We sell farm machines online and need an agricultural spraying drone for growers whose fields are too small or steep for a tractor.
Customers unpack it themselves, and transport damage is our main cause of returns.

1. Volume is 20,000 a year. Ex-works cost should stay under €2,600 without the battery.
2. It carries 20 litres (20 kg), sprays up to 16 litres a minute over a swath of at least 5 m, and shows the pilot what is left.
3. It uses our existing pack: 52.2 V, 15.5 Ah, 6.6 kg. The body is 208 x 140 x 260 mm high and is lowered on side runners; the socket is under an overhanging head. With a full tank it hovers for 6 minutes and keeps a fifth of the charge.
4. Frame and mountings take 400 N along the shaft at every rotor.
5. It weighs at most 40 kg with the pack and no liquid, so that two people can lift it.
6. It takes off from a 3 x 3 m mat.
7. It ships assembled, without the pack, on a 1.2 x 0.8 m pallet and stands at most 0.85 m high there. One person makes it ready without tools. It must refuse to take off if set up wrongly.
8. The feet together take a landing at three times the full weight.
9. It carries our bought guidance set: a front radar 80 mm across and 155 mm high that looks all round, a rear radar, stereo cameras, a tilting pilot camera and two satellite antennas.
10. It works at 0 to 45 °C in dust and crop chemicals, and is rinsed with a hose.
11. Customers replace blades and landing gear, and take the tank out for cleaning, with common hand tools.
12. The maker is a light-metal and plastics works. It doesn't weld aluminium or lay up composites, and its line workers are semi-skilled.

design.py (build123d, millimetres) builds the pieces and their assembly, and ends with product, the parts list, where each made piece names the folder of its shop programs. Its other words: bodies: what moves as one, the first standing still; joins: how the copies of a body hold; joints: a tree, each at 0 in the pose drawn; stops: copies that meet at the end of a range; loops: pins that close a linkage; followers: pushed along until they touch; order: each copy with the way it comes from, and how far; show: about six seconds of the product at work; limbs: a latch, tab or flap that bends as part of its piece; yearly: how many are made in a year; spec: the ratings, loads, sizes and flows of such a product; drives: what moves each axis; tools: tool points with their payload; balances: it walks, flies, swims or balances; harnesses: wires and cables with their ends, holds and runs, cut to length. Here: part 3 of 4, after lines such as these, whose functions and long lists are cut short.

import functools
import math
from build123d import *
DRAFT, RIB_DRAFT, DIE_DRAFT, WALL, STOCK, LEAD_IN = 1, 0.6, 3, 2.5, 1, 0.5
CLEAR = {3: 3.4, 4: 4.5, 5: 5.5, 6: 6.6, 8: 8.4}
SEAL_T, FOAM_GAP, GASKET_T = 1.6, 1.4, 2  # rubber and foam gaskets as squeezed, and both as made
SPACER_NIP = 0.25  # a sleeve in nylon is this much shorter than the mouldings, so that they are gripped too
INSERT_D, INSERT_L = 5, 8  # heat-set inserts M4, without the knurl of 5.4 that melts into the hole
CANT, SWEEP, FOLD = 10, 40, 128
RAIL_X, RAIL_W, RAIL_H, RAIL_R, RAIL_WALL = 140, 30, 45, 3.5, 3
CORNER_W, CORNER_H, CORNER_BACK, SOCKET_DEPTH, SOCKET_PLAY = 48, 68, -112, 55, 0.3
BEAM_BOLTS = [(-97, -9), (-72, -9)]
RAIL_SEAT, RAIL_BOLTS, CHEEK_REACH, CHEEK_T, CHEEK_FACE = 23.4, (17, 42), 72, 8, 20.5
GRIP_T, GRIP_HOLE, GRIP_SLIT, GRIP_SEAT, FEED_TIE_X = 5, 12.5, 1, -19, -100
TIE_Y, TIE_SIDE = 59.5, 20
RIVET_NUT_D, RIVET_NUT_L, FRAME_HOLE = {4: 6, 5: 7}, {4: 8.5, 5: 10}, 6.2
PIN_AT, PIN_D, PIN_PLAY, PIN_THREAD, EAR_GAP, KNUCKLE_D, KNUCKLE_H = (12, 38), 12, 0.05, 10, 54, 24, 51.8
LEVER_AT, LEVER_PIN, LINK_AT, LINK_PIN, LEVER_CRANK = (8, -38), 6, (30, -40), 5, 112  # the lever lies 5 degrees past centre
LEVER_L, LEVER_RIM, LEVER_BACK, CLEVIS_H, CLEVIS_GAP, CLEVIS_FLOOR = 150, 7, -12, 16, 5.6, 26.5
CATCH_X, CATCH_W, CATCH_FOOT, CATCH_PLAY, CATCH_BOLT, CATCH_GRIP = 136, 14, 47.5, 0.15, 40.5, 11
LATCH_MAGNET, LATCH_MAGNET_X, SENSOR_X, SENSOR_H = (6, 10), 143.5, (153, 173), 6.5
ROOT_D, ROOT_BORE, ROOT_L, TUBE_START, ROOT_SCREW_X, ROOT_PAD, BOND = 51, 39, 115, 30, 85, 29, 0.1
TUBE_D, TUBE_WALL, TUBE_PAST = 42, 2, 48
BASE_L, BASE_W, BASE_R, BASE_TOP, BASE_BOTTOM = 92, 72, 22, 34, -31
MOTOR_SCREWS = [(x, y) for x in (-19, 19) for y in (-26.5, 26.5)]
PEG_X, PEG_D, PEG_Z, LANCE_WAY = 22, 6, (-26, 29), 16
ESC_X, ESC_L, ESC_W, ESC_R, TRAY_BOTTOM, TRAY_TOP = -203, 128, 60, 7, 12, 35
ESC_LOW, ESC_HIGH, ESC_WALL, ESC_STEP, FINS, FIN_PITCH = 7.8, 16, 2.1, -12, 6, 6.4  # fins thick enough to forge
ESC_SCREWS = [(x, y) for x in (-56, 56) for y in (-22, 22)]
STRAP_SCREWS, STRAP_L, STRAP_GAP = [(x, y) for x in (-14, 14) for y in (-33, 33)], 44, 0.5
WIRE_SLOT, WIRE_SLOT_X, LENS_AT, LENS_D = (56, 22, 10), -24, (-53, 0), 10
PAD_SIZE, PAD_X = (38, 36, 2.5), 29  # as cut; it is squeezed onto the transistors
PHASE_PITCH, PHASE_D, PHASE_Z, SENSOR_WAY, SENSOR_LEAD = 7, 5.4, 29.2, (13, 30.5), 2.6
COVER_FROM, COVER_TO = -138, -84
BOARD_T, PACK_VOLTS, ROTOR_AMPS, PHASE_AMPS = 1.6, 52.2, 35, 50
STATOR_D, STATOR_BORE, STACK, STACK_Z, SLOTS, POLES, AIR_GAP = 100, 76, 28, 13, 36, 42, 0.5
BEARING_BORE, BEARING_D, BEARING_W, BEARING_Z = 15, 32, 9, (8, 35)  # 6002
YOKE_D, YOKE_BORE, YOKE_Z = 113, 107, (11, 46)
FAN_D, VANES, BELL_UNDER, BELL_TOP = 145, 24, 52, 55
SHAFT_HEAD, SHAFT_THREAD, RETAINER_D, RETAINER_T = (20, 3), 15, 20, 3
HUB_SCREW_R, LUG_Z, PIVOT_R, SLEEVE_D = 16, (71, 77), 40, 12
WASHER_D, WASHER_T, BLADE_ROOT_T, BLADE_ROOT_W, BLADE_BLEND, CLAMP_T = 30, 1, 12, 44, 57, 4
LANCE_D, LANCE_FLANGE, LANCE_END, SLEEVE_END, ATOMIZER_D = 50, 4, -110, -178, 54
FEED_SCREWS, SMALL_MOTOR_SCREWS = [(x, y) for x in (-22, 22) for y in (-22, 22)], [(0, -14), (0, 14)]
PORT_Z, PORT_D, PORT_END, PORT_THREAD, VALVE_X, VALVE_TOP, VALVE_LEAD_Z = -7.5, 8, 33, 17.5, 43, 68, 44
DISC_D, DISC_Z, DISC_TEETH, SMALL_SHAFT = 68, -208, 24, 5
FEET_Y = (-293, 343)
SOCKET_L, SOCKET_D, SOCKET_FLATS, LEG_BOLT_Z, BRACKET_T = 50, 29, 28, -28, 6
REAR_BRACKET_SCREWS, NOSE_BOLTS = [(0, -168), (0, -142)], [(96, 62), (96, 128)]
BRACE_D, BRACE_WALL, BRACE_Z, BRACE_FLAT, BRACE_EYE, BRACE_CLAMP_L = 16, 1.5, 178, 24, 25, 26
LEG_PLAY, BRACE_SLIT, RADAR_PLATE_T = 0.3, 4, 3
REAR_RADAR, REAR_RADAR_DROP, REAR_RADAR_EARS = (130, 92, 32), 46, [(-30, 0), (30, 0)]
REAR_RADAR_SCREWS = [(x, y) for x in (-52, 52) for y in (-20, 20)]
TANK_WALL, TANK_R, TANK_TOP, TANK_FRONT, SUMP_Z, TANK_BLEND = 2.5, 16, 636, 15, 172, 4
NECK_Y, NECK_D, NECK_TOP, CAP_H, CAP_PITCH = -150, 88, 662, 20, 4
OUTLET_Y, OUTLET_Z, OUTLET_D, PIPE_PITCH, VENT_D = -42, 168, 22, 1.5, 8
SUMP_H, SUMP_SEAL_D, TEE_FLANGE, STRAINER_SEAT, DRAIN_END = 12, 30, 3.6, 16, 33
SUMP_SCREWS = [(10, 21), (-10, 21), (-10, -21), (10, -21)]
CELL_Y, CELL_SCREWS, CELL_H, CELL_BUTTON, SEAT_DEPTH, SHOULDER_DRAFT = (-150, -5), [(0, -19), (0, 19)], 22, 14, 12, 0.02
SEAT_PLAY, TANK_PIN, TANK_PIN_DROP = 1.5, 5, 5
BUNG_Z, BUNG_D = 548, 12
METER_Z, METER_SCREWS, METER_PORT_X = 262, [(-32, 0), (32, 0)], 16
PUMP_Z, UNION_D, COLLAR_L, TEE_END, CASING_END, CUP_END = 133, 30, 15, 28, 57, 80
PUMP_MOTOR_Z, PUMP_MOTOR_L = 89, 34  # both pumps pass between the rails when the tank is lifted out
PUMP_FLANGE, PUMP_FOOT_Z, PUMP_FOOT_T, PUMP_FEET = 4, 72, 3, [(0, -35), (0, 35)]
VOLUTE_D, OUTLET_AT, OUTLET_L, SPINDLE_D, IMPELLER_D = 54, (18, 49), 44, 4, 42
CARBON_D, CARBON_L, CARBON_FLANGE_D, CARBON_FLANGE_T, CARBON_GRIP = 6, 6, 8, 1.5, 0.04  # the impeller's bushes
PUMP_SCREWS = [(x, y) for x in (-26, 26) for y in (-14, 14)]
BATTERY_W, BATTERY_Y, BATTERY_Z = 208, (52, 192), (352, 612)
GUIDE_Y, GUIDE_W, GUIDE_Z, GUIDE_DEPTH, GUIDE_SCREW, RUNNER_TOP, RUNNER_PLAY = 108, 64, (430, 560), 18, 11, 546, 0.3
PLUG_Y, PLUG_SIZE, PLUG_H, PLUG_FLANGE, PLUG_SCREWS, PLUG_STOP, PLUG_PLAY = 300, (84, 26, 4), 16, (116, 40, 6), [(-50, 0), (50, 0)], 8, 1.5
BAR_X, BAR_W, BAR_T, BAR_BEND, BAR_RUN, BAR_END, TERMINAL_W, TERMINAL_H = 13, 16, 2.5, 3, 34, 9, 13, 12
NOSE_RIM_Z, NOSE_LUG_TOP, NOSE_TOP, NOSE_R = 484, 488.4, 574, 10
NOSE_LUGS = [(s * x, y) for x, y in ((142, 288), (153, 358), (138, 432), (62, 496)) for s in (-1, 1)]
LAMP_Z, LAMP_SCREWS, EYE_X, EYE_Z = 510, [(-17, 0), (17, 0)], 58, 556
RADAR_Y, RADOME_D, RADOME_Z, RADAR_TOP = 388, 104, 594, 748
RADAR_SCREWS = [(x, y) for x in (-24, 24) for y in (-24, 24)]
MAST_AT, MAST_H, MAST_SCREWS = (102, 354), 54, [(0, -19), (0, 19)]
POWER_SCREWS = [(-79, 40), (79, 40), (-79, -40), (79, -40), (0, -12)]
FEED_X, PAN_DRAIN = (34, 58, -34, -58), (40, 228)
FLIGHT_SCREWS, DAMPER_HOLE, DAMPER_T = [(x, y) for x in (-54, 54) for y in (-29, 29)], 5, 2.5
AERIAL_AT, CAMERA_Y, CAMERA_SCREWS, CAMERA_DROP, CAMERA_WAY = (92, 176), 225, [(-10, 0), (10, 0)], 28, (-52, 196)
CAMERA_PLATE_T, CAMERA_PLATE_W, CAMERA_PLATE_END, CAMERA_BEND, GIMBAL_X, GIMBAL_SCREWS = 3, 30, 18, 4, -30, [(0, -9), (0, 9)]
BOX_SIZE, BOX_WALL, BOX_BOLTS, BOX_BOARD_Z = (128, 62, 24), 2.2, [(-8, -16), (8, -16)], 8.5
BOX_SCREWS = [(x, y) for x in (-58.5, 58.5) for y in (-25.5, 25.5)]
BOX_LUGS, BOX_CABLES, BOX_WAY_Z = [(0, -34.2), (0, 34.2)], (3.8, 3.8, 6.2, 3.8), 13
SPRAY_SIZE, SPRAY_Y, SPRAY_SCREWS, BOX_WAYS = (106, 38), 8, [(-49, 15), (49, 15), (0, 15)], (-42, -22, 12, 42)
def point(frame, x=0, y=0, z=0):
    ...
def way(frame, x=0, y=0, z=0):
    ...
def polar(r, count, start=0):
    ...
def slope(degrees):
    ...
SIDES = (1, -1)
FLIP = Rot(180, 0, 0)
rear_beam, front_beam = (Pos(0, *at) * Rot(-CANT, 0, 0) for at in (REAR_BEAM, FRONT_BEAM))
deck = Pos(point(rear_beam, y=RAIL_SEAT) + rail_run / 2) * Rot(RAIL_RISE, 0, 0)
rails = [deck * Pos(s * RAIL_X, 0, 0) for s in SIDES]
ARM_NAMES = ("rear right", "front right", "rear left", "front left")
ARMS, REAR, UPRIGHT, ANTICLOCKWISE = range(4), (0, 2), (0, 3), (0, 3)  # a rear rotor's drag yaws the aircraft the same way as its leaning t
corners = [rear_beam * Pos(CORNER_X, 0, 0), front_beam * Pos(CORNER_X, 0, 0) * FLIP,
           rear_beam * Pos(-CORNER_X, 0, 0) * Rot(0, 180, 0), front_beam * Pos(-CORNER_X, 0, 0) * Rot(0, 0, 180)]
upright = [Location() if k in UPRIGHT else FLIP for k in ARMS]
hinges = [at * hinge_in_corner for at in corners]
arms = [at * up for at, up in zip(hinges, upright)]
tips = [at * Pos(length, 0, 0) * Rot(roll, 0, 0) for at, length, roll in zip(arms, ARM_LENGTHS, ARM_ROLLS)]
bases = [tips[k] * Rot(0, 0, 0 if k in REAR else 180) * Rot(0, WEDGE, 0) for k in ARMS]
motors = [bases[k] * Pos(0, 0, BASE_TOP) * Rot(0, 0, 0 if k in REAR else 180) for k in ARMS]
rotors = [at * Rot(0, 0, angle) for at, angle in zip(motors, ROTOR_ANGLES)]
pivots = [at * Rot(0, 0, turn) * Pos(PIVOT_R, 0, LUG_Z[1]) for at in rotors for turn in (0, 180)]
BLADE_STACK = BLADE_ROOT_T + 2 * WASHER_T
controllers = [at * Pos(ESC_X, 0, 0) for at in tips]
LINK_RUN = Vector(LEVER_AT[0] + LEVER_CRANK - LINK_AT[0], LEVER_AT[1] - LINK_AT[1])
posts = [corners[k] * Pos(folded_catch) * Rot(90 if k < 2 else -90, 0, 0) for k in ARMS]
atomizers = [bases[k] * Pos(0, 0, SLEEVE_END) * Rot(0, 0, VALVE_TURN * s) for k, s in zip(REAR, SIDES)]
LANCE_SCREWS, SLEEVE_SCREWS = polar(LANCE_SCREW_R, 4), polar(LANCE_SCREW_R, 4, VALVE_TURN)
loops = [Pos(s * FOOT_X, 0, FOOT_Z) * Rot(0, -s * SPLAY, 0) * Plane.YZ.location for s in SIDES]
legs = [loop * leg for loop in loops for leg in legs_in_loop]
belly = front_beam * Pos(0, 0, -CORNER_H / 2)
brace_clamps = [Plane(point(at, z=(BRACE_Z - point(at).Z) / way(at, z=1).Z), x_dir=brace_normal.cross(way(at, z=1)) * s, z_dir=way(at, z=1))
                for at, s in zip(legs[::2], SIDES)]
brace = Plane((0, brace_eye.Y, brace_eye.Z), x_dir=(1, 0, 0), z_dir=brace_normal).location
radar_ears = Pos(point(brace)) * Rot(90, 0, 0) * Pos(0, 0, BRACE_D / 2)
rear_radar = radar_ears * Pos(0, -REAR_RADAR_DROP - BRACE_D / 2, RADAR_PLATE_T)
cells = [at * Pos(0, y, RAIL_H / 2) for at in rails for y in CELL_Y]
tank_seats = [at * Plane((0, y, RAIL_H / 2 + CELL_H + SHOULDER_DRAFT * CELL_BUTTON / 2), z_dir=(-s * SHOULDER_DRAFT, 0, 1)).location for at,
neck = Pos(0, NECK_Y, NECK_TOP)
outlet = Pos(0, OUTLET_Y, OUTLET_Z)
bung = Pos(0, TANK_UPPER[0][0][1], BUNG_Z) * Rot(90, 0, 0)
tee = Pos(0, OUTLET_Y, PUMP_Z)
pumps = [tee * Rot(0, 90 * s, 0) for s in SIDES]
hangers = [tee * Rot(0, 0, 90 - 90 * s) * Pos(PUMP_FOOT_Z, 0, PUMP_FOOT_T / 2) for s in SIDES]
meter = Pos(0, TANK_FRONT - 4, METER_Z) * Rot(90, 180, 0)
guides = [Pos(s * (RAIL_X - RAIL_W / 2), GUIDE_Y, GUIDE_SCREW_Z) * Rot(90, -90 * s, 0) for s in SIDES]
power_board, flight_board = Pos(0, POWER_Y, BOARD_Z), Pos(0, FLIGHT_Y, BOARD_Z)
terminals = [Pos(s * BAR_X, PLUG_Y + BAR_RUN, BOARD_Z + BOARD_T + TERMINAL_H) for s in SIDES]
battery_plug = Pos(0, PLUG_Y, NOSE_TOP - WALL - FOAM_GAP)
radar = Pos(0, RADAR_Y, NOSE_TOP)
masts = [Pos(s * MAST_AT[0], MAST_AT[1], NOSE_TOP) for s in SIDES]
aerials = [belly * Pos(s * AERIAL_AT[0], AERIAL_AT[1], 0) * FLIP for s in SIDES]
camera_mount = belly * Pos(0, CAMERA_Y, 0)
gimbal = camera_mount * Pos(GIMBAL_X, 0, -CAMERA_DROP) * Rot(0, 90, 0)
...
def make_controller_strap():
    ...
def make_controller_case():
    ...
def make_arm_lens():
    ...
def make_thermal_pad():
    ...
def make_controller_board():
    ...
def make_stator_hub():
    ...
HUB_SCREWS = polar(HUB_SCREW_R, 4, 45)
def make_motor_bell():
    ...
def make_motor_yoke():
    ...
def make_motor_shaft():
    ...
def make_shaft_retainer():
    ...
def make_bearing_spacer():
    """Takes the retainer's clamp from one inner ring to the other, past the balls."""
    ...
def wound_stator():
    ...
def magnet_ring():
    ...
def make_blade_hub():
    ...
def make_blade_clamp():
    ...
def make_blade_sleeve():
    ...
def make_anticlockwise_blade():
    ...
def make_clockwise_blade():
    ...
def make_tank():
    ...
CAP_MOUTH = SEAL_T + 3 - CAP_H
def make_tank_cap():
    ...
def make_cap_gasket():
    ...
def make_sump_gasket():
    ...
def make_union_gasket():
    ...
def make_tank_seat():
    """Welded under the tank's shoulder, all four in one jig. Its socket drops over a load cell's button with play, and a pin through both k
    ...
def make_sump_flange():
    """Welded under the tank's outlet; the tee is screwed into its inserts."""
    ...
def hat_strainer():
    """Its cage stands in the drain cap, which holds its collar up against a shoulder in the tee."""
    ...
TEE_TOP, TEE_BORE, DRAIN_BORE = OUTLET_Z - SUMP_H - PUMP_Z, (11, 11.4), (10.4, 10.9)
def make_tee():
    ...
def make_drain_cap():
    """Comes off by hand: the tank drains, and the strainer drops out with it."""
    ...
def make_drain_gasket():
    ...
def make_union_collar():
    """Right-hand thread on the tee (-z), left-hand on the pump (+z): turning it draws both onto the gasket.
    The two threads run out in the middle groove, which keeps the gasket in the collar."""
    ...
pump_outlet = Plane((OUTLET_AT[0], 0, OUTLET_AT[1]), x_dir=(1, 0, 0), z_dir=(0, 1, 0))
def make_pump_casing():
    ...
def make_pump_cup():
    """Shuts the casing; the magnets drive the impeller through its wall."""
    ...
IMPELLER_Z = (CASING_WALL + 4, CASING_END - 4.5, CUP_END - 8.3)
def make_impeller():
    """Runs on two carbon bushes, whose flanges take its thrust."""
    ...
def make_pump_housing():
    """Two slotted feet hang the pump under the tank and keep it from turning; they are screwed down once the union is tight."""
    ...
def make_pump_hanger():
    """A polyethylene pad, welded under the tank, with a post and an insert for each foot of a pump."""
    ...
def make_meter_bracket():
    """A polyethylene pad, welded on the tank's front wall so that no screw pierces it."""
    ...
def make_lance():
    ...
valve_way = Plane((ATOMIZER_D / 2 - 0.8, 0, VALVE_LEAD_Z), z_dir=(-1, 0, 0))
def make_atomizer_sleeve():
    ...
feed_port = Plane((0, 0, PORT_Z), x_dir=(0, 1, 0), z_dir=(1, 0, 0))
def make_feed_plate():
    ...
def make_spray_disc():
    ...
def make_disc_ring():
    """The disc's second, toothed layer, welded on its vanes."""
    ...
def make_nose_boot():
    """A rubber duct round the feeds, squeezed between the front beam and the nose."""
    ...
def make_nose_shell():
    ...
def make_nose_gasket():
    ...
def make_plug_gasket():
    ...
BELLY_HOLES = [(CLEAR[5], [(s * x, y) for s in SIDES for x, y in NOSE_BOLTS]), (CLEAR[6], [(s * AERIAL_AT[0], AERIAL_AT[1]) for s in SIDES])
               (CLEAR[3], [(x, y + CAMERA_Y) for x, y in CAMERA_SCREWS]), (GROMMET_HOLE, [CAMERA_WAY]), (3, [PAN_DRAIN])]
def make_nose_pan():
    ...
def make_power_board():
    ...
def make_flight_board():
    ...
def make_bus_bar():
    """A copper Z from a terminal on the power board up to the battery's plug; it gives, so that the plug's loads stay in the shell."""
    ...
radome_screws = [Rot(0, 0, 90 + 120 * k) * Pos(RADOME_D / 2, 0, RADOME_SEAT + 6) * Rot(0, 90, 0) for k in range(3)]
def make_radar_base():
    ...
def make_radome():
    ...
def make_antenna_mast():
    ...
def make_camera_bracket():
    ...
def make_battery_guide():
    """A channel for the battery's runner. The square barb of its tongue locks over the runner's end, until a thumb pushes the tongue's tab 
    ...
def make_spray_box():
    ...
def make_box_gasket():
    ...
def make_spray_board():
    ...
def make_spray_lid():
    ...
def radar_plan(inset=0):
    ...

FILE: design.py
def make_rear_radome():
    depth = REAR_RADAR[2]
    with BuildPart() as piece:
        for inset, mode in ((0, Mode.ADD), (2.2, Mode.SUBTRACT)):
            with BuildPart(mode=mode) as body:
                pad(outline(radar_plan(inset), 12 - inset), 0, depth - inset, 3)
                fillet(body.faces().sort_by(Axis.Z)[-1].edges(), 6 - inset)
        pad(discs(7.6, REAR_RADAR_SCREWS), depth - 1.5, 0, RIB_DRAFT)
        pilots(3.5, REAR_RADAR_SCREWS, 0, depth - 4)
    return piece.part


RADAR_EAR_Y = REAR_RADAR_DROP + BRACE_D / 2
RADAR_PLATE = [(38, RADAR_EAR_Y + 9), (-38, RADAR_EAR_Y + 9), *radar_plan()[2:]]
RADAR_MODULE_SCREWS = [(-36, 0), (36, 0)]
RADAR_PLATE_HOLES = [(CLEAR[4], [(x, RADAR_EAR_Y) for x, _ in REAR_RADAR_EARS]), (CLEAR[3] + 0.4, REAR_RADAR_SCREWS + RADAR_MODULE_SCREWS), (12, [(0, 18)])]


def make_radar_plate():
    with BuildPart() as piece:
        pad(outline(RADAR_PLATE, 12), 0, RADAR_PLATE_T)
        for d, places in RADAR_PLATE_HOLES:
            holes(d, places, 0, RADAR_PLATE_T)
    return piece.part


# ---------------------------------------------------------------- bought parts
def hexagon(flats):
    with BuildSketch() as sketch:
        RegularPolygon(flats / 2, 6, major_radius=False)
    return sketch.sketch


def cap_screw(d, length):
    head, key = {3: (5.5, 2.5), 4: (7, 3), 5: (8.5, 4), 6: (10, 5), 8: (13, 6)}[d]
    tip = min(0.12 * d, 0.6)
    with BuildPart() as piece:
        spun([(0, -length), (d / 2 - tip, -length), (d / 2, tip - length), (d / 2, 0), (head / 2, 0), (head / 2, 0.9 * d), (0.45 * head, d), (0, d)])
        pocket(hexagon(key), d, 0.45 * d)
    return piece.part


def button_screw(d, length):
    head, key = {3: (5.7, 2), 4: (7.6, 2.5), 5: (9.5, 3), 6: (10.5, 4)}[d]
    tip, h = min(0.12 * d, 0.6), 0.55 * d
    with BuildPart() as piece:
        spun([(0, -length), (d / 2 - tip, -length), (d / 2, tip - length), (d / 2, 0), (head / 2, 0), (head / 2, 0.15 * h), (0.4 * head, 0.7 * h, d / 2), (0.21 * head, h), (0, h)])
        pocket(hexagon(key), h, 0.4 * h)
    return piece.part


def tapping_screw(d, length):
    with BuildPart() as piece:
        spun([(0, -length), (0.1 * d, -length), (d / 2, 0.8 * d - length), (d / 2, 0), (0.95 * d, 0), (0.95 * d, 0.48 * d), (0.62 * d, 0.83 * d), (0, 0.83 * d)])
        for size in ((d, 0.2 * d), (0.2 * d, d)):
            pocket(oblong(*size), d, 0.4 * d)
    return piece.part


def lock_nut(d):
    flats, body, h = {4: (7, 3.2, 5), 5: (8, 4.7, 6.2), 6: (10, 5.2, 7), 8: (13, 6.8, 9.2), 10: (16, 8.4, 11.4)}[d]
    with BuildPart() as piece:
        pad(hexagon(flats), 0, body)
        spun([(0, body), (0.47 * flats, body), (0.4 * flats, h), (0, h)])
        holes(d, [(0, 0)], 0, h)
    return piece.part


def thin_nut(d, flats, h):
    with BuildPart() as piece:
        pad(hexagon(flats), 0, h)
        holes(d, [(0, 0)], 0, h)
    return piece.part


def dowel(d, length):
    with BuildPart() as piece:
        pad(discs(d), 0, length)
        chamfer(piece.edges().filter_by(GeomType.CIRCLE), 0.4)
    return piece.part


def shoulder_screw():
    r, end = LINK_PIN / 2 - 0.015, -2 * CATCH_GRIP
    with BuildPart() as piece:
        spun([(0, 4), (4.2, 4), (4.5, 3.7), (4.5, 0), (r, 0), (r, end), (2, end), (2, end - 7.5), (1.5, end - 8), (0, end - 8)])
        pocket(hexagon(3), 4, 1.5)
    return piece.part


def reed_switch():
    with BuildPart() as piece:
        pad(oblong(2 * SENSOR_H, 10, 2, [(-TUBE_D / 2, 0)]), *SENSOR_X, on=Plane.YZ)
        holes(TUBE_D + BOND, [(0, 0)], *SENSOR_X, on=Plane.YZ)
    return piece.part


def turnbuckle():
    length = LINK_RUN.length
    with BuildPart() as piece:
        pad(discs(4.8), 3, length - 3, on=Plane.YZ)
        pad(hexagon(8), 34, length - 20, on=Plane.YZ)
        pad(discs(11), -2.7, 2.7)
        pad(discs(11, [(length, 0)]), -6.8, 6.8)
        holes(LINK_PIN + 0.06, [(0, 0), (length, 0)], -8, 8)
    return piece.part


def small_motor(d, length, ribs=0):
    """A sealed brushless motor's case, standing on its face at z = 0, with a pilot of 10 and two M3 threads."""
    with BuildPart() as piece:
        spun([(0, -2), (5, -2), (5, 0), (d / 2, 0), (d / 2, length, 3), (0, length)])
        for k in range(ribs):
            add(Pos(0, 0, 8 + 3.5 * k) * ring(d - 3, d + 1, 1.5), mode=Mode.SUBTRACT)
        holes(SMALL_SHAFT + 1.1, [(0, 0)], -2, length - 8)
        holes(3, SMALL_MOTOR_SCREWS, 0, 7)
    return piece.part


def flatted(play=0):
    """The seat on a small motor's shaft, with its flat."""
    with BuildSketch() as sketch:
        Circle(SMALL_SHAFT / 2 + play)
        with Locations((SMALL_SHAFT / 2 + 0.5 + play, 0)):
            Rectangle(2, SMALL_SHAFT, mode=Mode.SUBTRACT)
    return sketch.sketch


def atomizer_shaft():
    seat, end = DISC_Z - SLEEVE_END + 9, DISC_Z - SLEEVE_END + 0.3
    with BuildPart() as piece:
        pad(discs(6), seat, 28)
        pad(flatted(), seat, end)
        holes(3, [(0, 0)], end, end + 9)
    return piece.part


MAGNET_HUB = (CUP_END + 1, CUP_END + 5)


def pump_shaft():
    """The drive magnet is pressed on up to its shoulder, which keeps it 1.3 off the heads of the motor's screws."""
    with BuildPart() as piece:
        pad(discs(6), MAGNET_HUB[1], PUMP_MOTOR_Z + PUMP_MOTOR_L - 10)
        pad(flatted(), *MAGNET_HUB)
    return piece.part


def drive_magnet():
    floor, back = MAGNET_HUB
    with BuildPart() as piece:
        spun([(13.6, CASING_END + 4), (18.5, CASING_END + 4), (18.5, floor + 2), (7, floor + 2), (7, back), (0, back), (0, floor), (13.6, floor)])
        pocket(flatted(-0.01), floor, back)
    return piece.part


def pump_spindle():
    z = IMPELLER_Z[1] - 0.2
    with BuildPart() as piece:
        spun([(0, z - 2), (4, z - 2), (4, z), (SPINDLE_D / 2, z), (SPINDLE_D / 2, CUP_END - 2), (0, CUP_END - 2)])
    return piece.part


def impeller_bush():
    bore, r, flange = SPINDLE_D / 2 + 0.03, CARBON_D / 2, CARBON_FLANGE_D / 2
    with BuildPart() as piece:
        spun([(bore, 0), (flange, 0), (flange, CARBON_FLANGE_T), (r, CARBON_FLANGE_T), (r, CARBON_L - LEAD_IN), (r - 0.2, CARBON_L), (bore, CARBON_L)])
        pocket(spokes(1, flange + 1, 0.8, 3), 0, 0.4)  # grooves that wet the thrust face
    return piece.part


def o_ring(bore, cord):
    with BuildPart() as piece:
        Torus((bore + cord) / 2, cord / 2)
    return piece.part


def barb(start, end):
    return [(0, start), (4.1, start), (4.1, end - 6), (4.7, end - 5.5), (4, end), (0, end)]


def drip_valve():
    stem = Plane((VALVE_X, 0, 0))
    with BuildPart() as piece:
        spun([(0, PORT_Z - 8), (9, PORT_Z - 8, 3), (9, 18), (12, 18), (12, 50, 2), (7, 50), (7, VALVE_TOP - 15), (0, VALVE_TOP - 15)], stem)
        spun(barb(VALVE_TOP - 15, VALVE_TOP), stem)
        pad(discs(PORT_D), PORT_END - 15, VALVE_X, on=feed_port)
        holes(5.6, [(0, 0)], PORT_END - 15, VALVE_X, on=feed_port)
        holes(6, [(0, 0)], PORT_Z - 4, VALVE_TOP, on=stem)
    return piece.part


METER_AXIS, METER_IN, METER_OUT, COUPLING_L = 32, -46, (44, 22), 20


def flow_meter():
    with BuildPart() as piece:
        pad(oblong(76, 14, 6), 13, 16)
        pad(oblong(54, 62, 6), 13, 46)
        for s in SIDES:
            inlet = Plane((s * METER_PORT_X, 0, METER_AXIS), z_dir=(0, -1, 0))
            out = Plane((0, METER_OUT[1], METER_AXIS), z_dir=(s, 0, 0))
            pad(discs(24, [(s * 13, 0)]), 46, 50)
            spun(barb(20, -METER_IN), inlet)
            spun(barb(20, METER_OUT[0]), out)
            holes(6, [(0, 0)], -METER_OUT[1] - 4, -METER_IN, on=inlet)
            holes(5.8, [(0, 0)], METER_PORT_X, METER_OUT[0], on=out)
        holes(CLEAR[4], METER_SCREWS, 13, 16)
    return piece.part


def hose_coupling():
    with BuildPart() as piece:
        spun([(0, -15), (8, -15, 1), (8, 4, 2), (0, 4)])
        spun(barb(4, COUPLING_L))
        pad(oblong(4, 10, 1, [(9, 0)]), -13, -5)  # thumb latch
        spun([(0, -15), (4.15, -15), (4.15, -6.05), (4.75, -5.55), (4.75, 0), (3, 0), (3, COUPLING_L), (0, COUPLING_L)], mode=Mode.SUBTRACT)
    return piece.part

def detent_pin():
    r, head = TANK_PIN / 2, CELL_BUTTON / 2 + 2 * SEAT_PLAY + 3.5
    with BuildPart() as piece:
        spun([(0, -head - 2), (r - 1, -head - 2), (r, -head - 1), (r, head), (5, head), (5, head + 2), (3, head + 3), (3, head + 9), (5, head + 10), (5, head + 13, 1), (0, head + 13)])
        with Locations((0, r - 0.7, -CELL_BUTTON / 2 - 0.8)):
            Sphere(1.2)  # sprung ball
    return piece.part


def load_cell():
    with BuildPart() as piece:
        pad(oblong(24, 48, 4), 0, 4)
        pad(oblong(24, 28, 4), 4, CELL_H - SEAT_DEPTH - 1)
        pad(discs(CELL_BUTTON), CELL_H - SEAT_DEPTH - 1, CELL_H)
        holes(CLEAR[4], CELL_SCREWS, 0, 4)
        holes(TANK_PIN + 0.06, [(0, CELL_H - TANK_PIN_DROP)], -CELL_BUTTON, CELL_BUTTON, on=Plane.YZ)
    return piece.part


def plug_blades():
    return oblong(1.6, 16, places=[(s * (23 + 4 * k), 0) for s in SIDES for k in range(4)])


def battery():
    """Its runners fit closer than its socket, whose contacts float. The left runner's end is bevelled, so one thumb frees the pack."""
    (y0, y1), (z0, z1), w = BATTERY_Y, BATTERY_Z, BATTERY_W
    runner_x, head_z, head_end = RAIL_X - RAIL_W / 2 - 3 - RUNNER_PLAY, NOSE_TOP + 4, PLUG_Y + 22
    plug_top, socket_size = point(battery_plug).Z + PLUG_H, [size + 2 * PLUG_PLAY for size in PLUG_SIZE[:2]]
    with BuildPart() as piece:
        pad(oblong(w, y1 - y0, 14, [(0, (y0 + y1) / 2)]), z0, z1)
        fillet(piece.edges().filter_by(Plane.XY), 6)
        pad(oblong(130, head_end - y1 + 20, 12, [(0, (head_end + y1 - 20) / 2)]), head_z, z1 - 4)
        pad(oblong(2 * runner_x, GUIDE_W - 6.5 - 2 * RUNNER_PLAY, 2, [(0, GUIDE_Y)]), GUIDE_Z[0] + 3.75, RUNNER_TOP - 0.2)
        pocket(oblong(8, 12, places=[(s * runner_x, GUIDE_Y) for s in SIDES]), GUIDE_Z[0], RUNNER_TOP - 30)
        pocket(oblong(8, 6, places=[(18 * k, y) for k in range(-4, 5) for y in (y0, y1)]), z0 + 25, z1 - 60)
        pocket(outline([(-runner_x, RUNNER_TOP - 4), (2.7 - runner_x, RUNNER_TOP), (-runner_x, RUNNER_TOP)]), -y0, -y1, on=Plane.XZ)
        pocket(oblong(*socket_size, 5, [(0, PLUG_Y)]), head_z, plug_top + PLUG_PLAY)
        pocket(oblong(*(size + 5 for size in socket_size), 7.5, [(0, PLUG_Y)]), head_z, head_z + 3, 45)
        pocket(plug_blades(), PLUG_H, PLUG_H + 15, on=Plane(battery_plug))
        pocket(oblong(110, 70, 10, [(0, (y0 + y1) / 2)]), z1 - 18, z1)
        pad(outline([(-70, z1 - 4), (70, z1 - 4), (58, z1 + 18), (-58, z1 + 18)], 3), -(y0 + y1) / 2 - 11, -(y0 + y1) / 2 + 11, on=Plane.XZ)
        pocket(oblong(100, 24, 6, [(0, z1 - 5)]), -(y0 + y1) / 2 - 11, -(y0 + y1) / 2 + 11, on=Plane.XZ)
        pad(discs(16, [(0, y1 + 30)]), z1 - 4, z1 - 2)  # power button
    return piece.part


BAR_SCREWS = [(s * BAR_X, 0) for s in SIDES]


def blade_plug():
    with BuildPart() as piece:
        pad(oblong(*PLUG_SIZE), -PLUG_H, PLUG_H)
        chamfer(piece.faces().sort_by(Axis.Z)[-1].edges(), 2)
        pad(plug_blades(), PLUG_H, PLUG_H + 13)
        pad(oblong(*PLUG_FLANGE), 0, -9)
        pad(discs(PLUG_STOP, PLUG_SCREWS), 0, FOAM_GAP)
        holes(4, PLUG_SCREWS, FOAM_GAP, -7.5)
        holes(6, BAR_SCREWS, -PLUG_H, 10 - PLUG_H)
    return piece.part


def board_terminal():
    with BuildPart() as piece:
        pad(oblong(TERMINAL_W, TERMINAL_W, 1), -TERMINAL_H, 0)  # its 25 pins in the board aren't drawn
        holes(6, [(0, 0)], 0, -10)
    return piece.part


def board_damper():
    r, top = DAMPER_HOLE / 2, BOARD_T + DAMPER_T
    with BuildPart() as piece:
        spun([(1.5, -DAMPER_T), (3.6, -DAMPER_T, 1), (3.6, 0), (r, 0), (r, BOARD_T), (3.6, BOARD_T), (3.6, top, 1), (1.5, top)])
    return piece.part


def radar_unit():
    with BuildPart() as piece:
        spun([(0, 3), (40, 3), (40, 6), (26, 6), (26, 34), (0, 34)])
        pad(oblong(76, 22, 4), 34, RADAR_TOP - NOSE_TOP - 16)
        holes(CLEAR[3] + 0.4, RADAR_SCREWS, 3, 6)
    return piece.part


def rear_radar_unit():
    with BuildPart() as piece:
        pad(oblong(92, 68, 8), 0, 20)
        holes(3, RADAR_MODULE_SCREWS, 0, 8)
    return piece.part


def rtk_antenna():
    with BuildPart() as piece:
        spun([(0, 0), (10.45, 0), (10.3, 6), (8, 6), (8, MAST_H - 8), (0, MAST_H - 8)])
    return piece.part


def lamp_cluster():
    with BuildPart() as piece:
        pad(oblong(56, 26, 12.5), 0, 8, 8)
        for s in SIDES:
            spun([(0, 8), (9, 8), (8, 6.5), (6, 6.5), (0, 7.8)], Plane((s * 14, 0, 0)), Mode.SUBTRACT)
        pad(discs(13.6), 0, -6)
        holes(3, LAMP_SCREWS, 0, 5)
    return piece.part


def upper_camera():
    with BuildPart() as piece:
        spun([(0, -14), (6, -14), (6, 0), (9, 0), (8, 6, 1), (5, 6), (4.5, 5), (0, 6)])
    return piece.part


def aerial():
    with BuildPart() as piece:
        spun([(0, -8), (3, -8), (3, 0), (7, 0), (7, 16), (5.5, 20), (4, 78, 3), (0, 78)])
    return piece.part


def tilt_motor():
    with BuildPart() as piece:
        spun([(0, 0), (14, 0), (14, 13, 1), (4.1, 13), (4.1, 3), (0, 3)])
        holes(3, GIMBAL_SCREWS, 0, 6)
    return piece.part


def pilot_camera():
    with BuildPart() as piece:
        spun([(0, 3.2), (4, 3.2), (4, 13.4), (17, 13.4, 5), (17, 47, 5), (0, 47)])
        spun([(0, 0), (11, 0), (10, 22), (8, 22), (7, 20), (0, 21)], Plane((0, 0, -GIMBAL_X), z_dir=(-slope(CANT), 1, 0)))
    return piece.part


def blanking_plug():
    r, back = BUNG_D / 2 + 0.1, -TANK_WALL - 0.1
    with BuildPart() as piece:
        spun([(0, 3), (r + 3, 2, 1.5), (r + 3, -0.8), (r, -0.8), (r, back), (r + 1.2, back), (r - 1, back - 4), (0, back - 4)])
    return piece.part


def breather():
    with BuildPart() as piece:
        spun([(2.5, 1.5), (7, 1.5, 1), (7, -0.3), (VENT_D / 2 + 0.2, -0.3), (VENT_D / 2 + 0.2, -WALL), (VENT_D / 2 + 0.7, -WALL), (3.2, -WALL - 6), (2.5, -WALL - 6)])
    return piece.part


def hose_end():
    with BuildPart() as piece:
        spun([(3.9, 0), (6, 0), (6, -6.5), (6.6, -6.5), (6.6, -13), (6, -13), (6, -14), (3.9, -14)])
    return piece.part


def cover_tie():
    def loop(t):
        return belt([(0, 0, TUBE_D / 2 + t), (7.3, 32, 6 + t), (-7.3, 32, 6 + t)])
    with BuildPart() as piece:
        pad(loop(1.3), 0, 7.6, on=Plane.YZ)
        pocket(loop(0.01), 0, 7.6, on=Plane.YZ)
    return piece.part


def grommet():
    with BuildPart() as piece:
        spun([(1.7, -1.5), (6.5, -1.5), (6.5, 0), (5, 0), (5, WALL), (5.7, WALL), (4, WALL + 2), (1.7, WALL + 2)])
    return piece.part


# ---------------------------------------------------------------- assembly
def placed(part, frames, places=((0, 0),), z=0, turn=Location()):
    return [at * Pos(x, y, z) * turn * part for at in frames for x, y in places]


WORLD, ACROSS = [Location()], Rot(0, 90, 0)
pins = [at * Pos(*PIN_AT) * up for at, up in zip(hinges, upright)]
grips = [at * Plane.YZ.offset(GRIP_SEAT).location for at in corners]
levers = [at * Pos(*LEVER_AT) for at in hinges]
cranks = [at * Pos(LEVER_CRANK, 0, 0) * up for at, up in zip(levers, upright)]
beam_bolts = [at * Pos(*bolt) * up for at, up in zip(corners, upright) for bolt in BEAM_BOLTS]
rear_bolts, front_bolts = beam_bolts[:2] + beam_bolts[4:6], beam_bolts[2:4] + beam_bolts[6:]
rail_bolts = [at * Pos(0, y, 0) * Rot(0, 90 * s, 0) for at, s in zip(rails, SIDES) for y, _ in RAIL_HOLES]
rivet_nuts = [at * place for k, at in enumerate(rails) for place in (*(Pos(x, y, -RAIL_H / 2) for x, y in RIVET_NUTS),
                                                                     *(Plane(p, z_dir=(-p[0], 0, 0)).location for p in rail_side_threads(k)))]
small_rivet_nuts = placed(FLIP, cells, CELL_SCREWS) + placed(FLIP, [spray_box], BOX_BOLTS)
catches = [at * Pos(CATCH_X, 0, 0) * Rot(90, 90, 0) for at in hinges] + posts
catch_bolts = [at * Pos(-CATCH_BOLT, 0, 0) * Rot(-90 if way(at, y=1).Z > 0 else 90, 0, 0) for at in catches]
couplings = [meter * Plane((-s * METER_OUT[0], METER_OUT[1], METER_AXIS), x_dir=(0, 0, 1), z_dir=(-s, 0, 0)).location for s in SIDES]
hose_ends = [*(at * pump_outlet.offset(OUTLET_L).location for at in pumps), *(at * Pos(VALVE_X, 0, VALVE_TOP) for at in atomizers),
             *(meter * Plane((s * METER_PORT_X, METER_IN, METER_AXIS), z_dir=(0, -1, 0)).location for s in SIDES),
             *(at * Pos(0, 0, COUPLING_L) for at in couplings)]
tank_pins = [at * Pos(0, 0, CELL_H - TANK_PIN_DROP) * Rot(0, 90 * SIDES[k // 2], 0) for k, at in enumerate(cells)]
inserts = placed(FLIP, [outlet], SUMP_SCREWS, -SUMP_H) + placed(FLIP, hangers, PUMP_FEET)
bar_screws = placed(FLIP, [battery_plug], BAR_SCREWS, -PLUG_H - BAR_T) + [at * Pos(0, 0, BAR_T) for at in terminals]
leg_bolts = [at * Pos(0, 0, LEG_BOLT_Z) * Rot(0, 90 if k < 2 else -90, 0) for k, at in enumerate(legs)]
brace_bolts = [at * Pos(BRACE_EYE, 0, 0) * Rot(90 * s, 0, 0) for at, s in zip(brace_clamps, SIDES)]
BRACE_GRIP = BRACE_WALL + 3.5
under_bases = [at * Pos(0, 0, BASE_BOTTOM - LANCE_FLANGE * (k in REAR)) for k, at in enumerate(bases)]
rear_bases, front_bases = bases[::2], bases[1::2]
lids = [at * Pos(0, 0, TRAY_TOP) for at in controllers]
spray_lid = spray_box * Pos(0, 0, BOX_SIZE[2] + SEAL_T)
nose_bolts = [belly * Pos(x, y, 0) for x, y in BELLY_HOLES[0][1]]

if __name__ == "__main__":
    small_screw, middle_screw, large_screw = tapping_screw(2.9, 9.5), tapping_screw(3.5, 13), tapping_screw(4.2, 13)
    assembly = Compound(children=[
        *placed(make_cross_beam(), [rear_beam, front_beam * Rot(0, 0, 180)]),  # Cross beam
        *placed(make_right_corner(), corners[:2]),  # Right corner
        *placed(make_left_corner(), corners[2:]),  # Left corner
        *placed(make_cable_grip(), grips),  # Cable grip
        rails[0] * make_right_rail(),  # Right rail-1
        rails[1] * make_left_rail(),  # Left rail-1
        *placed(make_rail_sleeve(), rail_bolts, z=-RAIL_W / 2 - BOND),  # Rail sleeve
        deck * Pos(0, TIE_Y, -(RAIL_H + TIE_SIDE) / 2) * make_middle_beam(),  # Middle beam-1
        *placed(ring(5, RIVET_NUT_D[5], RIVET_NUT_L[5]), rivet_nuts),  # Rivet nut
        *placed(ring(4, RIVET_NUT_D[4], RIVET_NUT_L[4]), small_rivet_nuts),  # Small rivet nut
        *placed(cap_screw(5, 30), rails, [(0, TIE_Y)], -RAIL_H / 2 - TIE_SIDE, FLIP),  # Middle beam screw
        *placed(cap_screw(6, 80), rear_bolts, z=CORNER_H / 2),  # Rear beam bolt
        *placed(cap_screw(6, 85), front_bolts, z=CORNER_H / 2),  # Front beam bolt
        *placed(lock_nut(6), [*rear_bolts, *(at * Pos(0, 0, -BRACKET_T) for at in front_bolts)], z=-CORNER_H / 2, turn=FLIP),  # Beam nut
        *placed(button_screw(6, 50), rail_bolts, z=CHEEK_FACE),  # Rail bolt
        *placed(lock_nut(6), rail_bolts, z=-CHEEK_FACE, turn=FLIP),  # Rail nut
        *placed(make_clip_post(), posts),  # Clip post
        *placed(button_screw(5, 12), post_screws),  # Post screw
        *placed(make_tube_catch(), catches),  # Tube catch
        *placed(button_screw(4, 30), catch_bolts, z=CATCH_GRIP),  # Catch bolt
        *placed(lock_nut(4), catch_bolts, z=-CATCH_GRIP, turn=FLIP),  # Catch nut

        *placed(make_landing_loop(), loops),  # Landing loop
        legs[0] * make_rear_right_bracket(),  # Rear right bracket-1
        legs[1] * make_front_right_bracket(),  # Front right bracket-1
        legs[2] * make_rear_left_bracket(),  # Rear left bracket-1
        legs[3] * make_front_left_bracket(),  # Front left bracket-1
        *placed(button_screw(5, 35), leg_bolts, z=SOCKET_FLATS / 2),  # Leg bolt
        *placed(lock_nut(5), leg_bolts, z=-SOCKET_FLATS / 2, turn=FLIP),  # Leg nut
        *placed(cap_screw(5, 16), rails, REAR_BRACKET_SCREWS, -RAIL_H / 2 - BRACKET_T, FLIP),  # Bracket screw
        *placed(make_foot(), loops, [(y, 0) for y in FEET_Y]),  # Foot
        *placed(make_brace_clamp(), brace_clamps),  # Brace clamp
        brace * make_rear_brace(),  # Rear brace-1
        *placed(button_screw(5, 20), brace_bolts, z=BRACE_GRIP),  # Brace bolt
        *placed(lock_nut(5), brace_bolts, z=-BRACE_GRIP, turn=FLIP),  # Brace nut

        *placed(make_arm_root(), hinges),  # Arm root
        *placed(flanged_bush(), [at * turn for at in pins for turn in (Location(), FLIP)], z=KNUCKLE_H / 2),  # Hinge bush
        *placed(make_hinge_pin(), pins, z=CORNER_H / 2),  # Hinge pin
        *placed(ring(10.5, 20, 2), pins, z=-CORNER_H / 2, turn=FLIP),  # Hinge washer
        *placed(lock_nut(PIN_THREAD), pins, z=-CORNER_H / 2 - 2, turn=FLIP),  # Hinge nut
        *placed(make_latch_lever(), levers),  # Latch lever
        *placed(dowel(LEVER_PIN, 70), levers, z=-35),  # Lever pin
        *placed(turnbuckle(), hinges, [LINK_AT], turn=Rot(0, 0, math.degrees(math.atan2(LINK_RUN.Y, LINK_RUN.X)))),  # Latch link
        *placed(dowel(LINK_PIN, CLEVIS_H), hinges, [LINK_AT], -CLEVIS_H / 2),  # Link pin
        *placed(shoulder_screw(), cranks, z=CATCH_GRIP),  # Crank pin
        *placed(lock_nut(4), cranks, z=-CATCH_GRIP, turn=FLIP),  # Crank nut
        *placed(dowel(*LATCH_MAGNET), levers, [(LATCH_MAGNET_X, LEVER_RIM)], turn=Rot(90, 0, 0)),  # Latch magnet
        *placed(reed_switch(), hinges),  # Latch sensor
        arms[0] * arm_tube(0),  # Rear right tube-1
        arms[2] * arm_tube(2),  # Rear left tube-1
        arms[1] * arm_tube(1),  # Front right tube-1
        arms[3] * arm_tube(3),  # Front left tube-1
        *placed(button_screw(5, 10), [at * turn for at in arms for turn in (Location(), FLIP)], [(ROOT_SCREW_X, 0)], ROOT_PAD),  # Root screw
        *placed(make_motor_base(), bases),  # Motor base
        *placed(make_base_cover(), bases),  # Base cover
        *placed(dowel(PEG_D, PEG_Z[1] - PEG_Z[0]), bases, [(PEG_X, 0)], PEG_Z[0]),  # Base pin
        *placed(make_motor_sleeve(), front_bases, MOTOR_SCREWS, BASE_BOTTOM + SPACER_NIP),  # Motor sleeve
        *placed(make_lance_sleeve(), rear_bases, MOTOR_SCREWS, BASE_BOTTOM - LANCE_FLANGE + SPACER_NIP),  # Lance sleeve
        *placed(ring(6.4, 12, 1.6), under_bases, MOTOR_SCREWS, turn=FLIP),  # Motor washer
        *placed(cap_screw(6, 80), under_bases, MOTOR_SCREWS, -1.6, FLIP),  # Motor screw
        *placed(make_arm_cap(), tips, [(TUBE_PAST, 0)], turn=ACROSS),  # Arm cap
        *placed(make_lead_cover(), tips),  # Lead cover
        *placed(cover_tie(), tips, [(COVER_TO - 22, 0)]),  # Cover tie

        *placed(make_controller_tray(), controllers),  # Controller tray
        *placed(make_controller_strap(), controllers),  # Controller strap
        *placed(tapping_screw(4.2, 16), controllers, STRAP_SCREWS, -STRAP_GAP - 4, FLIP),  # Strap screw
        *placed(make_controller_board(), lids),  # Controller board
        *placed(make_case_gasket(), controllers),  # Case gasket
        *placed(make_controller_case(), lids),  # Controller case
        *placed(make_thermal_pad(), lids, [(PAD_X, 0)], ESC_LOW - ESC_WALL - PAD_SIZE[2]),  # Thermal pad
        *placed(make_arm_lens(), lids, [LENS_AT], ESC_HIGH),  # Arm lens
        *placed(tapping_screw(2.9, 16), lids, ESC_SCREWS, ESC_LOW),  # Case screw

        *placed(make_stator_hub(), motors),  # Stator hub
        *placed(wound_stator(), motors),  # Stator
        *placed(ring(20.6, BEARING_D, BEARING_W), [at * Pos(0, 0, z) for at in motors for z in BEARING_Z]),  # Bearing outer ring
        *placed(ring(BEARING_BORE, 20.4, BEARING_W), [at * Pos(0, 0, z) for at in motors for z in BEARING_Z]),  # Bearing inner ring
        *placed(make_motor_bell(), rotors),  # Motor bell
        *placed(make_motor_yoke(), rotors, z=YOKE_Z[0]),  # Motor yoke
        *placed(magnet_ring(), rotors),  # Rotor magnets
        *placed(make_motor_shaft(), rotors),  # Motor shaft
        *placed(make_bearing_spacer(), rotors, z=BEARING_Z[0] + BEARING_W),  # Bearing spacer
        *placed(make_shaft_retainer(), rotors, z=BEARING_Z[0] - RETAINER_T),  # Shaft retainer
        *placed(button_screw(6, 16), rotors, z=BEARING_Z[0] - RETAINER_T, turn=FLIP),  # Retainer screw
        *placed(make_blade_hub(), rotors),  # Blade hub
        *placed(cap_screw(5, 12), rotors, HUB_SCREWS, BELL_TOP + 4),  # Hub screw
        *placed(make_anticlockwise_blade(), [at for b, at in enumerate(pivots) if b // 2 in ANTICLOCKWISE], z=BLADE_STACK / 2),  # Anticlockwise blade
        *placed(make_clockwise_blade(), [at for b, at in enumerate(pivots) if b // 2 not in ANTICLOCKWISE], z=BLADE_STACK / 2),  # Clockwise blade
        *placed(ring(SLEEVE_D + 0.2, WASHER_D, WASHER_T), [at * Pos(0, 0, z) for at in pivots for z in (0, BLADE_STACK - WASHER_T)]),  # Blade washer
        *placed(make_blade_sleeve(), pivots),  # Blade sleeve
        *placed(make_blade_clamp(), rotors, z=LUG_Z[1] + BLADE_STACK),  # Blade clamp
        *placed(cap_screw(8, 35), pivots, z=BLADE_STACK + CLAMP_T),  # Blade bolt
        *placed(lock_nut(8), pivots, z=LUG_Z[0] - LUG_Z[1], turn=FLIP),  # Blade nut

        *placed(make_lance(), rear_bases),  # Lance
        *placed(make_atomizer_sleeve(), atomizers),  # Atomizer sleeve
        *placed(large_screw, rear_bases, LANCE_SCREWS, LANCE_END + 3),  # Lance screw
        *placed(make_feed_plate(), atomizers),  # Feed plate
        *placed(middle_screw, atomizers, FEED_SCREWS, -3, FLIP),  # Feed screw
        *placed(small_motor(43, 38), atomizers),  # Atomizer motor
        *placed(atomizer_shaft(), atomizers),  # Atomizer rotor
        *placed(button_screw(3, 8), atomizers + [at * Pos(0, 0, PUMP_MOTOR_Z) for at in pumps], SMALL_MOTOR_SCREWS, -3, FLIP),  # Small motor screw
        *placed(ring(6, 12.05, 4), atomizers, z=-12),  # Lip seal
        *placed(make_spray_disc(), atomizers, z=DISC_Z - SLEEVE_END),  # Spray disc
        *placed(make_disc_ring(), atomizers, z=DISC_Z - SLEEVE_END + 5),  # Disc ring
        *placed(ring(3.2, 7, 0.5), atomizers, z=DISC_Z - SLEEVE_END, turn=FLIP),  # Disc washer
        *placed(button_screw(3, 8), atomizers, z=DISC_Z - SLEEVE_END - 0.5, turn=FLIP),  # Disc screw
        *placed(drip_valve(), atomizers),  # Drip valve

        *placed(load_cell(), cells),  # Load cell
        *placed(button_screw(4, 12), cells, CELL_SCREWS, 4),  # Cell screw
        make_tank(),  # Tank-1
        bung * blanking_plug(),  # Tank plug-1
        neck * make_tank_cap(),  # Tank cap-1
        neck * Pos(0, 0, SEAL_T / 2 - 1) * make_cap_gasket(),  # Cap gasket-1
        neck * Pos(0, 0, CAP_MOUTH + CAP_H + 5) * breather(),  # Cap vent-1
        *placed(make_tank_seat(), tank_seats),  # Tank seat
        *placed(detent_pin(), tank_pins),  # Tank pin
        outlet * make_sump_flange(),  # Sump flange-1
        *placed(make_pump_hanger(), hangers),  # Pump hanger
        *placed(ring(4, INSERT_D, -INSERT_L), inserts),  # Insert
        tee * hat_strainer(),  # Strainer-1
        tee * Pos(0, 0, TEE_TOP - SEAL_T / 2 - 1) * make_sump_gasket(),  # Sump gasket-1
        tee * make_tee(),  # Tee-1
        *placed(cap_screw(4, 12), [tee], SUMP_SCREWS, TEE_TOP - TEE_FLANGE, FLIP),  # Sump screw
        tee * Pos(0, 0, -DRAIN_END - (SEAL_T + GASKET_T) / 2) * make_drain_gasket(),  # Drain gasket-1
        tee * make_drain_cap(),  # Drain cap-1
        *placed(hose_coupling(), couplings),  # Hose coupling
        *placed(hose_end(), hose_ends),  # Hose end
        *placed(make_union_collar(), pumps, z=TEE_END + SEAL_T / 2),  # Union collar
        *placed(make_union_gasket(), pumps, z=TEE_END + SEAL_T / 2 - 1),  # Union gasket
        *placed(make_pump_casing(), pumps),  # Pump casing
        *placed(o_ring(48, 1.5), pumps, z=CASING_END + 0.575),  # Pump O-ring
        *placed(make_pump_cup(), pumps),  # Pump cup
        *placed(make_impeller(), pumps),  # Impeller
        *placed(impeller_bush(), [at * end for at in pumps for end in (Pos(0, 0, IMPELLER_Z[1]), Pos(0, 0, IMPELLER_Z[2]) * FLIP)]),  # Impeller bush
        *placed(ring(9, 20, 13), pumps, z=IMPELLER_Z[1] + 6),  # Impeller magnet
        *placed(pump_spindle(), pumps),  # Pump spindle
        *placed(make_pump_housing(), pumps),  # Pump housing
        *placed(small_motor(44, PUMP_MOTOR_L, 4), pumps, z=PUMP_MOTOR_Z),  # Pump motor
        *placed(pump_shaft(), pumps),  # Pump rotor
        *placed(drive_magnet(), pumps),  # Drive magnet
        *placed(tapping_screw(3.5, 19), pumps, PUMP_SCREWS, CASING_END + 3 + PUMP_FLANGE),  # Pump screw
        *placed(button_screw(4, 10), hangers, PUMP_FEET, -PUMP_FOOT_T, FLIP),  # Pump foot screw
        meter * make_meter_bracket(),  # Meter bracket-1
        meter * flow_meter(),  # Flow meter-1
        *placed(large_screw, [meter], METER_SCREWS, 16),  # Meter screw

        *placed(make_battery_guide(), guides),  # Battery guide
        *placed(button_screw(5, 12), guide_screws),  # Guide screw
        battery(),  # Battery-1
        make_nose_boot(),  # Nose boot-1
        make_nose_pan(),  # Nose pan-1
        *placed(button_screw(5, 10), nose_bolts, z=WALL),  # Pan screw
        power_board * make_power_board(),  # Power board-1
        flight_board * make_flight_board(),  # Flight board-1
        *placed(small_screw, [power_board], POWER_SCREWS, BOARD_T),  # Power board screw
        *placed(board_damper(), [flight_board], FLIGHT_SCREWS),  # Board damper
        *placed(tapping_screw(2.9, 16), [flight_board], FLIGHT_SCREWS, BOARD_T + DAMPER_T),  # Flight board screw
        *placed(board_terminal(), terminals),  # Board terminal
        *placed(make_bus_bar(), terminals),  # Bus bar
        *placed(ring(6.4, 14, 1.5), bar_screws),  # Bus washer
        *placed(button_screw(6, 12), bar_screws, z=1.5),  # Bus screw
        battery_plug * blade_plug(),  # Battery plug-1
        battery_plug * make_plug_gasket(),  # Plug gasket-1

        *placed(button_screw(4, 10), [battery_plug], PLUG_SCREWS, FOAM_GAP + WALL),  # Plug screw
        Pos(0, 0, NOSE_RIM_Z) * make_nose_gasket(),  # Nose gasket-1
        make_nose_shell(),  # Nose shell-1
        *placed(tapping_screw(2.9, 13), WORLD, NOSE_LUGS, NOSE_LUG_TOP),  # Shell screw
        radar * make_radar_base(),  # Radar base-1
        radar * radar_unit(),  # Front radar-1
        *placed(tapping_screw(3.5, 16), [radar], RADAR_SCREWS, 6),  # Radar screw
        radar * make_radome(),  # Radome-1
        *placed(button_screw(3, 8), [radar * at for at in radome_screws]),  # Radome screw
        *placed(make_antenna_mast(), masts),  # Antenna mast
        *placed(rtk_antenna(), masts),  # RTK antenna
        *placed(middle_screw, masts, MAST_SCREWS, 3),  # Mast screw
        *placed(lamp_cluster(), lamps),  # Lamp cluster
        *placed(button_screw(3, 6), lamps, LAMP_SCREWS, -WALL, FLIP),  # Lamp screw
        *placed(upper_camera(), eyes),  # Upper camera
        *placed(aerial(), aerials),  # Aerial
        *placed(thin_nut(6, 10, 3.2), aerials, z=-WALL, turn=FLIP),  # Aerial nut
        camera_mount * make_camera_bracket(),  # Camera bracket-1
        *placed(button_screw(3, 6), [camera_mount], CAMERA_SCREWS, WALL),  # Camera bracket screw
        gimbal * tilt_motor(),  # Tilt motor-1
        gimbal * pilot_camera(),  # Pilot camera-1
        *placed(button_screw(3, 8), [gimbal], GIMBAL_SCREWS, -CAMERA_PLATE_T, FLIP),  # Tilt motor screw
        *placed(grommet(), [belly * Pos(*CAMERA_WAY), *(at * valve_way.location for at in atomizers)]),  # Grommet

        spray_box * make_spray_box(),  # Spray box-1
        *placed(button_screw(4, 10), [spray_box], BOX_BOLTS, WALL),  # Box bolt
        spray_board * make_spray_board(),  # Spray board-1
        *placed(small_screw, [spray_board], SPRAY_SCREWS, BOARD_T),  # Spray board screw
        spray_lid * make_spray_lid(),  # Spray lid-1
        spray_box * make_box_gasket(),  # Box gasket-1
        *placed(tapping_screw(2.9, 13), [spray_lid], BOX_SCREWS + BOX_LUGS, WALL),  # Lid screw
        rear_radar * Pos(0, 0, -RADAR_PLATE_T) * make_radar_plate(),  # Radar plate-1
        rear_radar * rear_radar_unit(),  # Rear radar-1
        *placed(button_screw(3, 8), [rear_radar], RADAR_MODULE_SCREWS, -RADAR_PLATE_T, FLIP),  # Rear radar screw
        rear_radar * make_rear_radome(),  # Rear radome-1
        *placed(middle_screw, [rear_radar], REAR_RADAR_SCREWS, -RADAR_PLATE_T, FLIP),  # Rear radome screw
        *placed(button_screw(4, 25), [radar_ears], REAR_RADAR_EARS, RADAR_PLATE_T),  # Radar plate bolt
        *placed(lock_nut(4), [radar_ears], REAR_RADAR_EARS, -BRACE_D, FLIP),  # Radar plate nut
    ])


CORNERS = ["Right corner-1", "Right corner-2", "Left corner-1", "Left corner-2"]
TUBES = [f"{name.capitalize()} tube-1" for name in ARM_NAMES]
RAILS = ["Right rail-1", "Left rail-1"]

# ---------------------------------------------------------------- wiring
# 52 V, 150 A (350 A for seconds): battery (its button switches everything off) > blade plug > bus bars > power board > an arm feed of 35 A (88 A) to each controller's 6 mm bullet sockets.
#   Each controller's bridge drives its rotor by phase leads of 50 A (105 A), without a sensor, and reads its arm's latch sensor: no take-off while one is open.
#   The rear ones also feed an atomizer through a fuse and a plug of 5 A, and switch its solenoid valve through a 0.5 A fuse and a 100 V plug.
# 52 V, 5 A fuse: power board > trunk > spray board > both pumps, each with a speed wire.
# 12 V, 1 A: a converter on the power board that feeds only the flight controller; the nose's rail stands in for it through a diode.
# 12 V, 3 A: a second converter > flight board > front radar, lamps, cameras, gimbal, each through a resettable fuse.
# 12 V, 1 A: a third converter > trunk > spray board > flow meter and rear radar, each through a resettable fuse.
# 3.3 V: made on each board; the spray board's also excites the four load cells.
# The rotors have a CAN bus of their own, a star with 240 ohm at each of its four ends, and each has a pulse wire as a second throttle line.
# A second bus joins battery, radars, gimbal and spray board, with 120 ohm on the flight board and on the spray board.
POWER, FLIGHT, SPRAY = "Power board-1", "Flight board-1", "Spray board-1"
CUT = {"rear feed": [42, 135, 705, 428, 100, 80], "front feed": [42, 130, 160, 475, 100, 80], "rear phase": [112], "front phase": [112],
       "rear latch": [140, 100], "front latch": [185, 100], "trunk": [915], "link": [60], "battery data": [100], "front radar": [140], "gimbal": [135, 65],
       "lamp": [115], "upper camera": [110], "RTK": [170], "aerial": [110], "atomizer": [365], "valve": [375], "cells": [290, 75, 130],
       "right pump hose": [140], "left pump hose": [106], "spray hose": [218, 468, 116, 162, 210], "rear radar": [235, 100], "pumps": [260, 165, 180, 280]}
harnesses = []


def socket(board, ref, **more):
    return {"board": board, "ref": f"J{ref}", **more}


def outlet_of(copy, frame, at, out, by="lead", **more):
    return {"on": copy, "by": by, "at": point(frame, *at), "out": way(frame, *out), **more}


def hold(frame, at, along, **kind):
    return {"at": point(frame, *at), "along": way(frame, *along), **kind}


def via(frame, *places):
    return [point(frame, *at) for at in places]


def cable(kind, d, start, end, nets, amps, pins=None):
    """A unit's own cable; its supply and return carry amps."""
    colours = iter(("white", "yellow", "green", "blue"))
    cores = [[net, str(pin), str(k), *(("black", amps) if net == "GND" else ("red", amps) if k == 1 else (next(colours), 0.02))]
             for k, (net, pin) in enumerate(zip(nets.split(), pins or range(1, 9)), 1)]
    return {"kind": kind, "d": d, "from": start, "to": end, "cores": cores}


def harness(name, after, ends, runs, holds=None, **contents):
    """Each run goes from one end or hold to the next, and takes its free length from CUT."""
    lengths = CUT.get(name) or CUT[name.replace("right ", "").replace("left ", "").rstrip(" UVW")]
    runs = [run if isinstance(run, dict) else {"via": run} for run in runs]
    harnesses.append({"name": name, "after": after, "ends": ends, "holds": holds or {}, **contents,
                      "runs": [run | {"via": [run["via"][0], length, *run["via"][1:]]} for run, length in zip(runs, lengths)]})


def rail_way(side, z, middle):
    """From the front beam through its corner and the rail into the rear corner, above or below the bolts and past the rivet nuts."""
    s, x = SIDES[side], RAIL_X
    return [*via(front_beam, (s * 85, -7, z), (s * (x - 18), -4, z), (s * x, -22, z)),
            *via(rails[side], (0, 205, z), (3 * s, 143, middle), (-3 * s, 78, middle), (-3 * s, -78, middle), (0, -160, middle), (0, -205, z)), point(rear_beam, s * x, 20, z)]


SLACK_COIL = [(25 + 26 * n, *at) for n, at in enumerate(polar(12, 4) * 4)]  # paid out as the arm folds
# Feeds and trunk are threaded through rails and corners before these are pushed home and bolted. Each arm is then slid over its feed,
# whose plugs are drawn up through the tube's slot; what is pushed back of it lies in the tube as slack.
FRAME_OPEN, BOARDS_IN = "Small rivet nut-10", "Bus screw-3"
for k, name in enumerate(ARM_NAMES):
    n, s, board, at = k + 1, SIDES[k // 2], f"Controller board-{k + 1}", controllers[k]
    if k in REAR:
        through_frame = [point(front_beam, s * 40, 19, 6), *rail_way(k // 2, 12, 5)]
    else:
        through_frame = via(front_beam, (s * 50, 19, -5), (s * 85, -6, -4), (s * 130, -2, -3))
    slack = via(arms[k], *((x, s * y, z) for x, y, z in SLACK_COIL[:12 if k in REAR else 14]))
    signals = {"kind": "3x0.14 screened twisted cable", "d": 3, "from": "can", "to": "data",
               "cores": [["ROTOR_H", "1", "1", "yellow", 0.05], ["ROTOR_L", "2", "2", "green", 0.05], [f"PULSE{n}>PULSE", "3", "3", "white", 0.01]]}
    harness(f"{name} feed", FRAME_OPEN if k in REAR else "@front beam",
            {"bus": socket(POWER, 2 + k, keyed="by its length", after=BOARDS_IN), "can": socket(POWER, 6 + k, keyed="by its length", after=BOARDS_IN),
             "supply": socket(board, 1, by="bullet", mm2=10, amps=60), "data": socket(board, 2)},
            [["bus", "nose"], ["can", "nose"], {"via": ["nose", *through_frame, "grip"], "cover": "braid"}, {"via": ["grip", *slack, "tube"], "cover": "braid"},
             ["tube", "supply"], ["tube", "data"]],
            {"nose": hold(power_board, (0.9 * FEED_X[k], -48, 13), (0, -1, 0.3)), "grip": hold(grips[k], (0, 0, GRIP_T / 2), (0, 0, 1), by=f"Cable grip-{n}", after=f"Cable grip-{n}"),
             "tube": hold(at, (FEED_TIE_X, 0, -12), (1, 0, 0), tie=TUBES[k], after=board)},
            wires=[["VBAT", "bus.2", "supply.1", "AWG8 silicone red", ROTOR_AMPS], ["GND", "bus.1", "supply.2", "AWG8 silicone black", ROTOR_AMPS]], cables=[signals])
    for ref, (net, (y, z)) in enumerate(zip("UVW", PHASE_WAYS), 6):
        harness(f"{name} phase {net}", f"Crank pin-{n}",
                {"bridge": socket(board, ref, out=way(at, 1, 0, -1.3)), "motor": outlet_of(f"Stator-{n}", motors[k], (0.5 - STATOR_D / 2, y, 5), (-1, 0, 0))},
                [["bridge", point(at, ESC_L / 2, y, z), point(tips[k], COVER_TO - 8, y, z), "motor"]], wires=[[net, "bridge.1", "motor.1", "AWG10 silicone black", PHASE_AMPS]])
    round_tube = [point(hinges[k] * Rot(-turn if k in UPRIGHT else turn, 0, 0), SENSOR_X[1] + 1.5 * turn, -TUBE_D / 2 - 3) for turn in (30, 60)]
    harness(f"{name} latch", f"Crank pin-{n}",
            {"board": socket(board, 5, keyed="by its way"), "sensor": outlet_of(f"Latch sensor-{n}", hinges[k], (SENSOR_X[1], -TUBE_D / 2 - 3, 0), (1, 0, 0))},
            [["sensor", *round_tube, "tie"], ["tie", point(at, -ESC_L / 2, *SENSOR_WAY), "board"]], {"tie": hold(at, (-135, 0, (TUBE_D + SENSOR_LEAD) / 2), (1, 0, 0), tie=TUBES[k])},
            cables=[cable("2x0.14 cable", SENSOR_LEAD, "board", "sensor", "LATCH GND", 0.01)])

harness("trunk", FRAME_OPEN, {"power": socket(POWER, 10, after=BOARDS_IN), "spray": socket(SPRAY, 1)},
        [{"via": ["power", point(power_board, 68, -30, 36), point(front_beam, 54, 19, 12), *rail_way(0, -9.5, -7), *via(rear_beam, (110, 8, -4), (60, 8, 4)), "spray"], "cover": "braid"}],
        wires=[[net, f"power.{pin}", f"spray.{pin}", f"AWG20 {colour}", amps] for net, pin, colour, amps in (
            ("VSPRAY", 1, "red", 4), ("TRUNK_12V>+12V", 2, "orange", 0.5), ("GND", 4, "black", 2.3), ("GND", 5, "black", 2.3))],
        cables=[{"kind": "2x0.14 twisted pair cable", "d": 2.6, "from": "power", "to": "spray", "cores": [["CANH", "3", "3", "yellow", 0.05], ["CANL", "6", "6", "green", 0.05]]}])
LINK_NETS = "+12V FLIGHT_12V CANH ROTOR_H PULSE1 PULSE2 GND GND CANL ROTOR_L PULSE3 PULSE4"
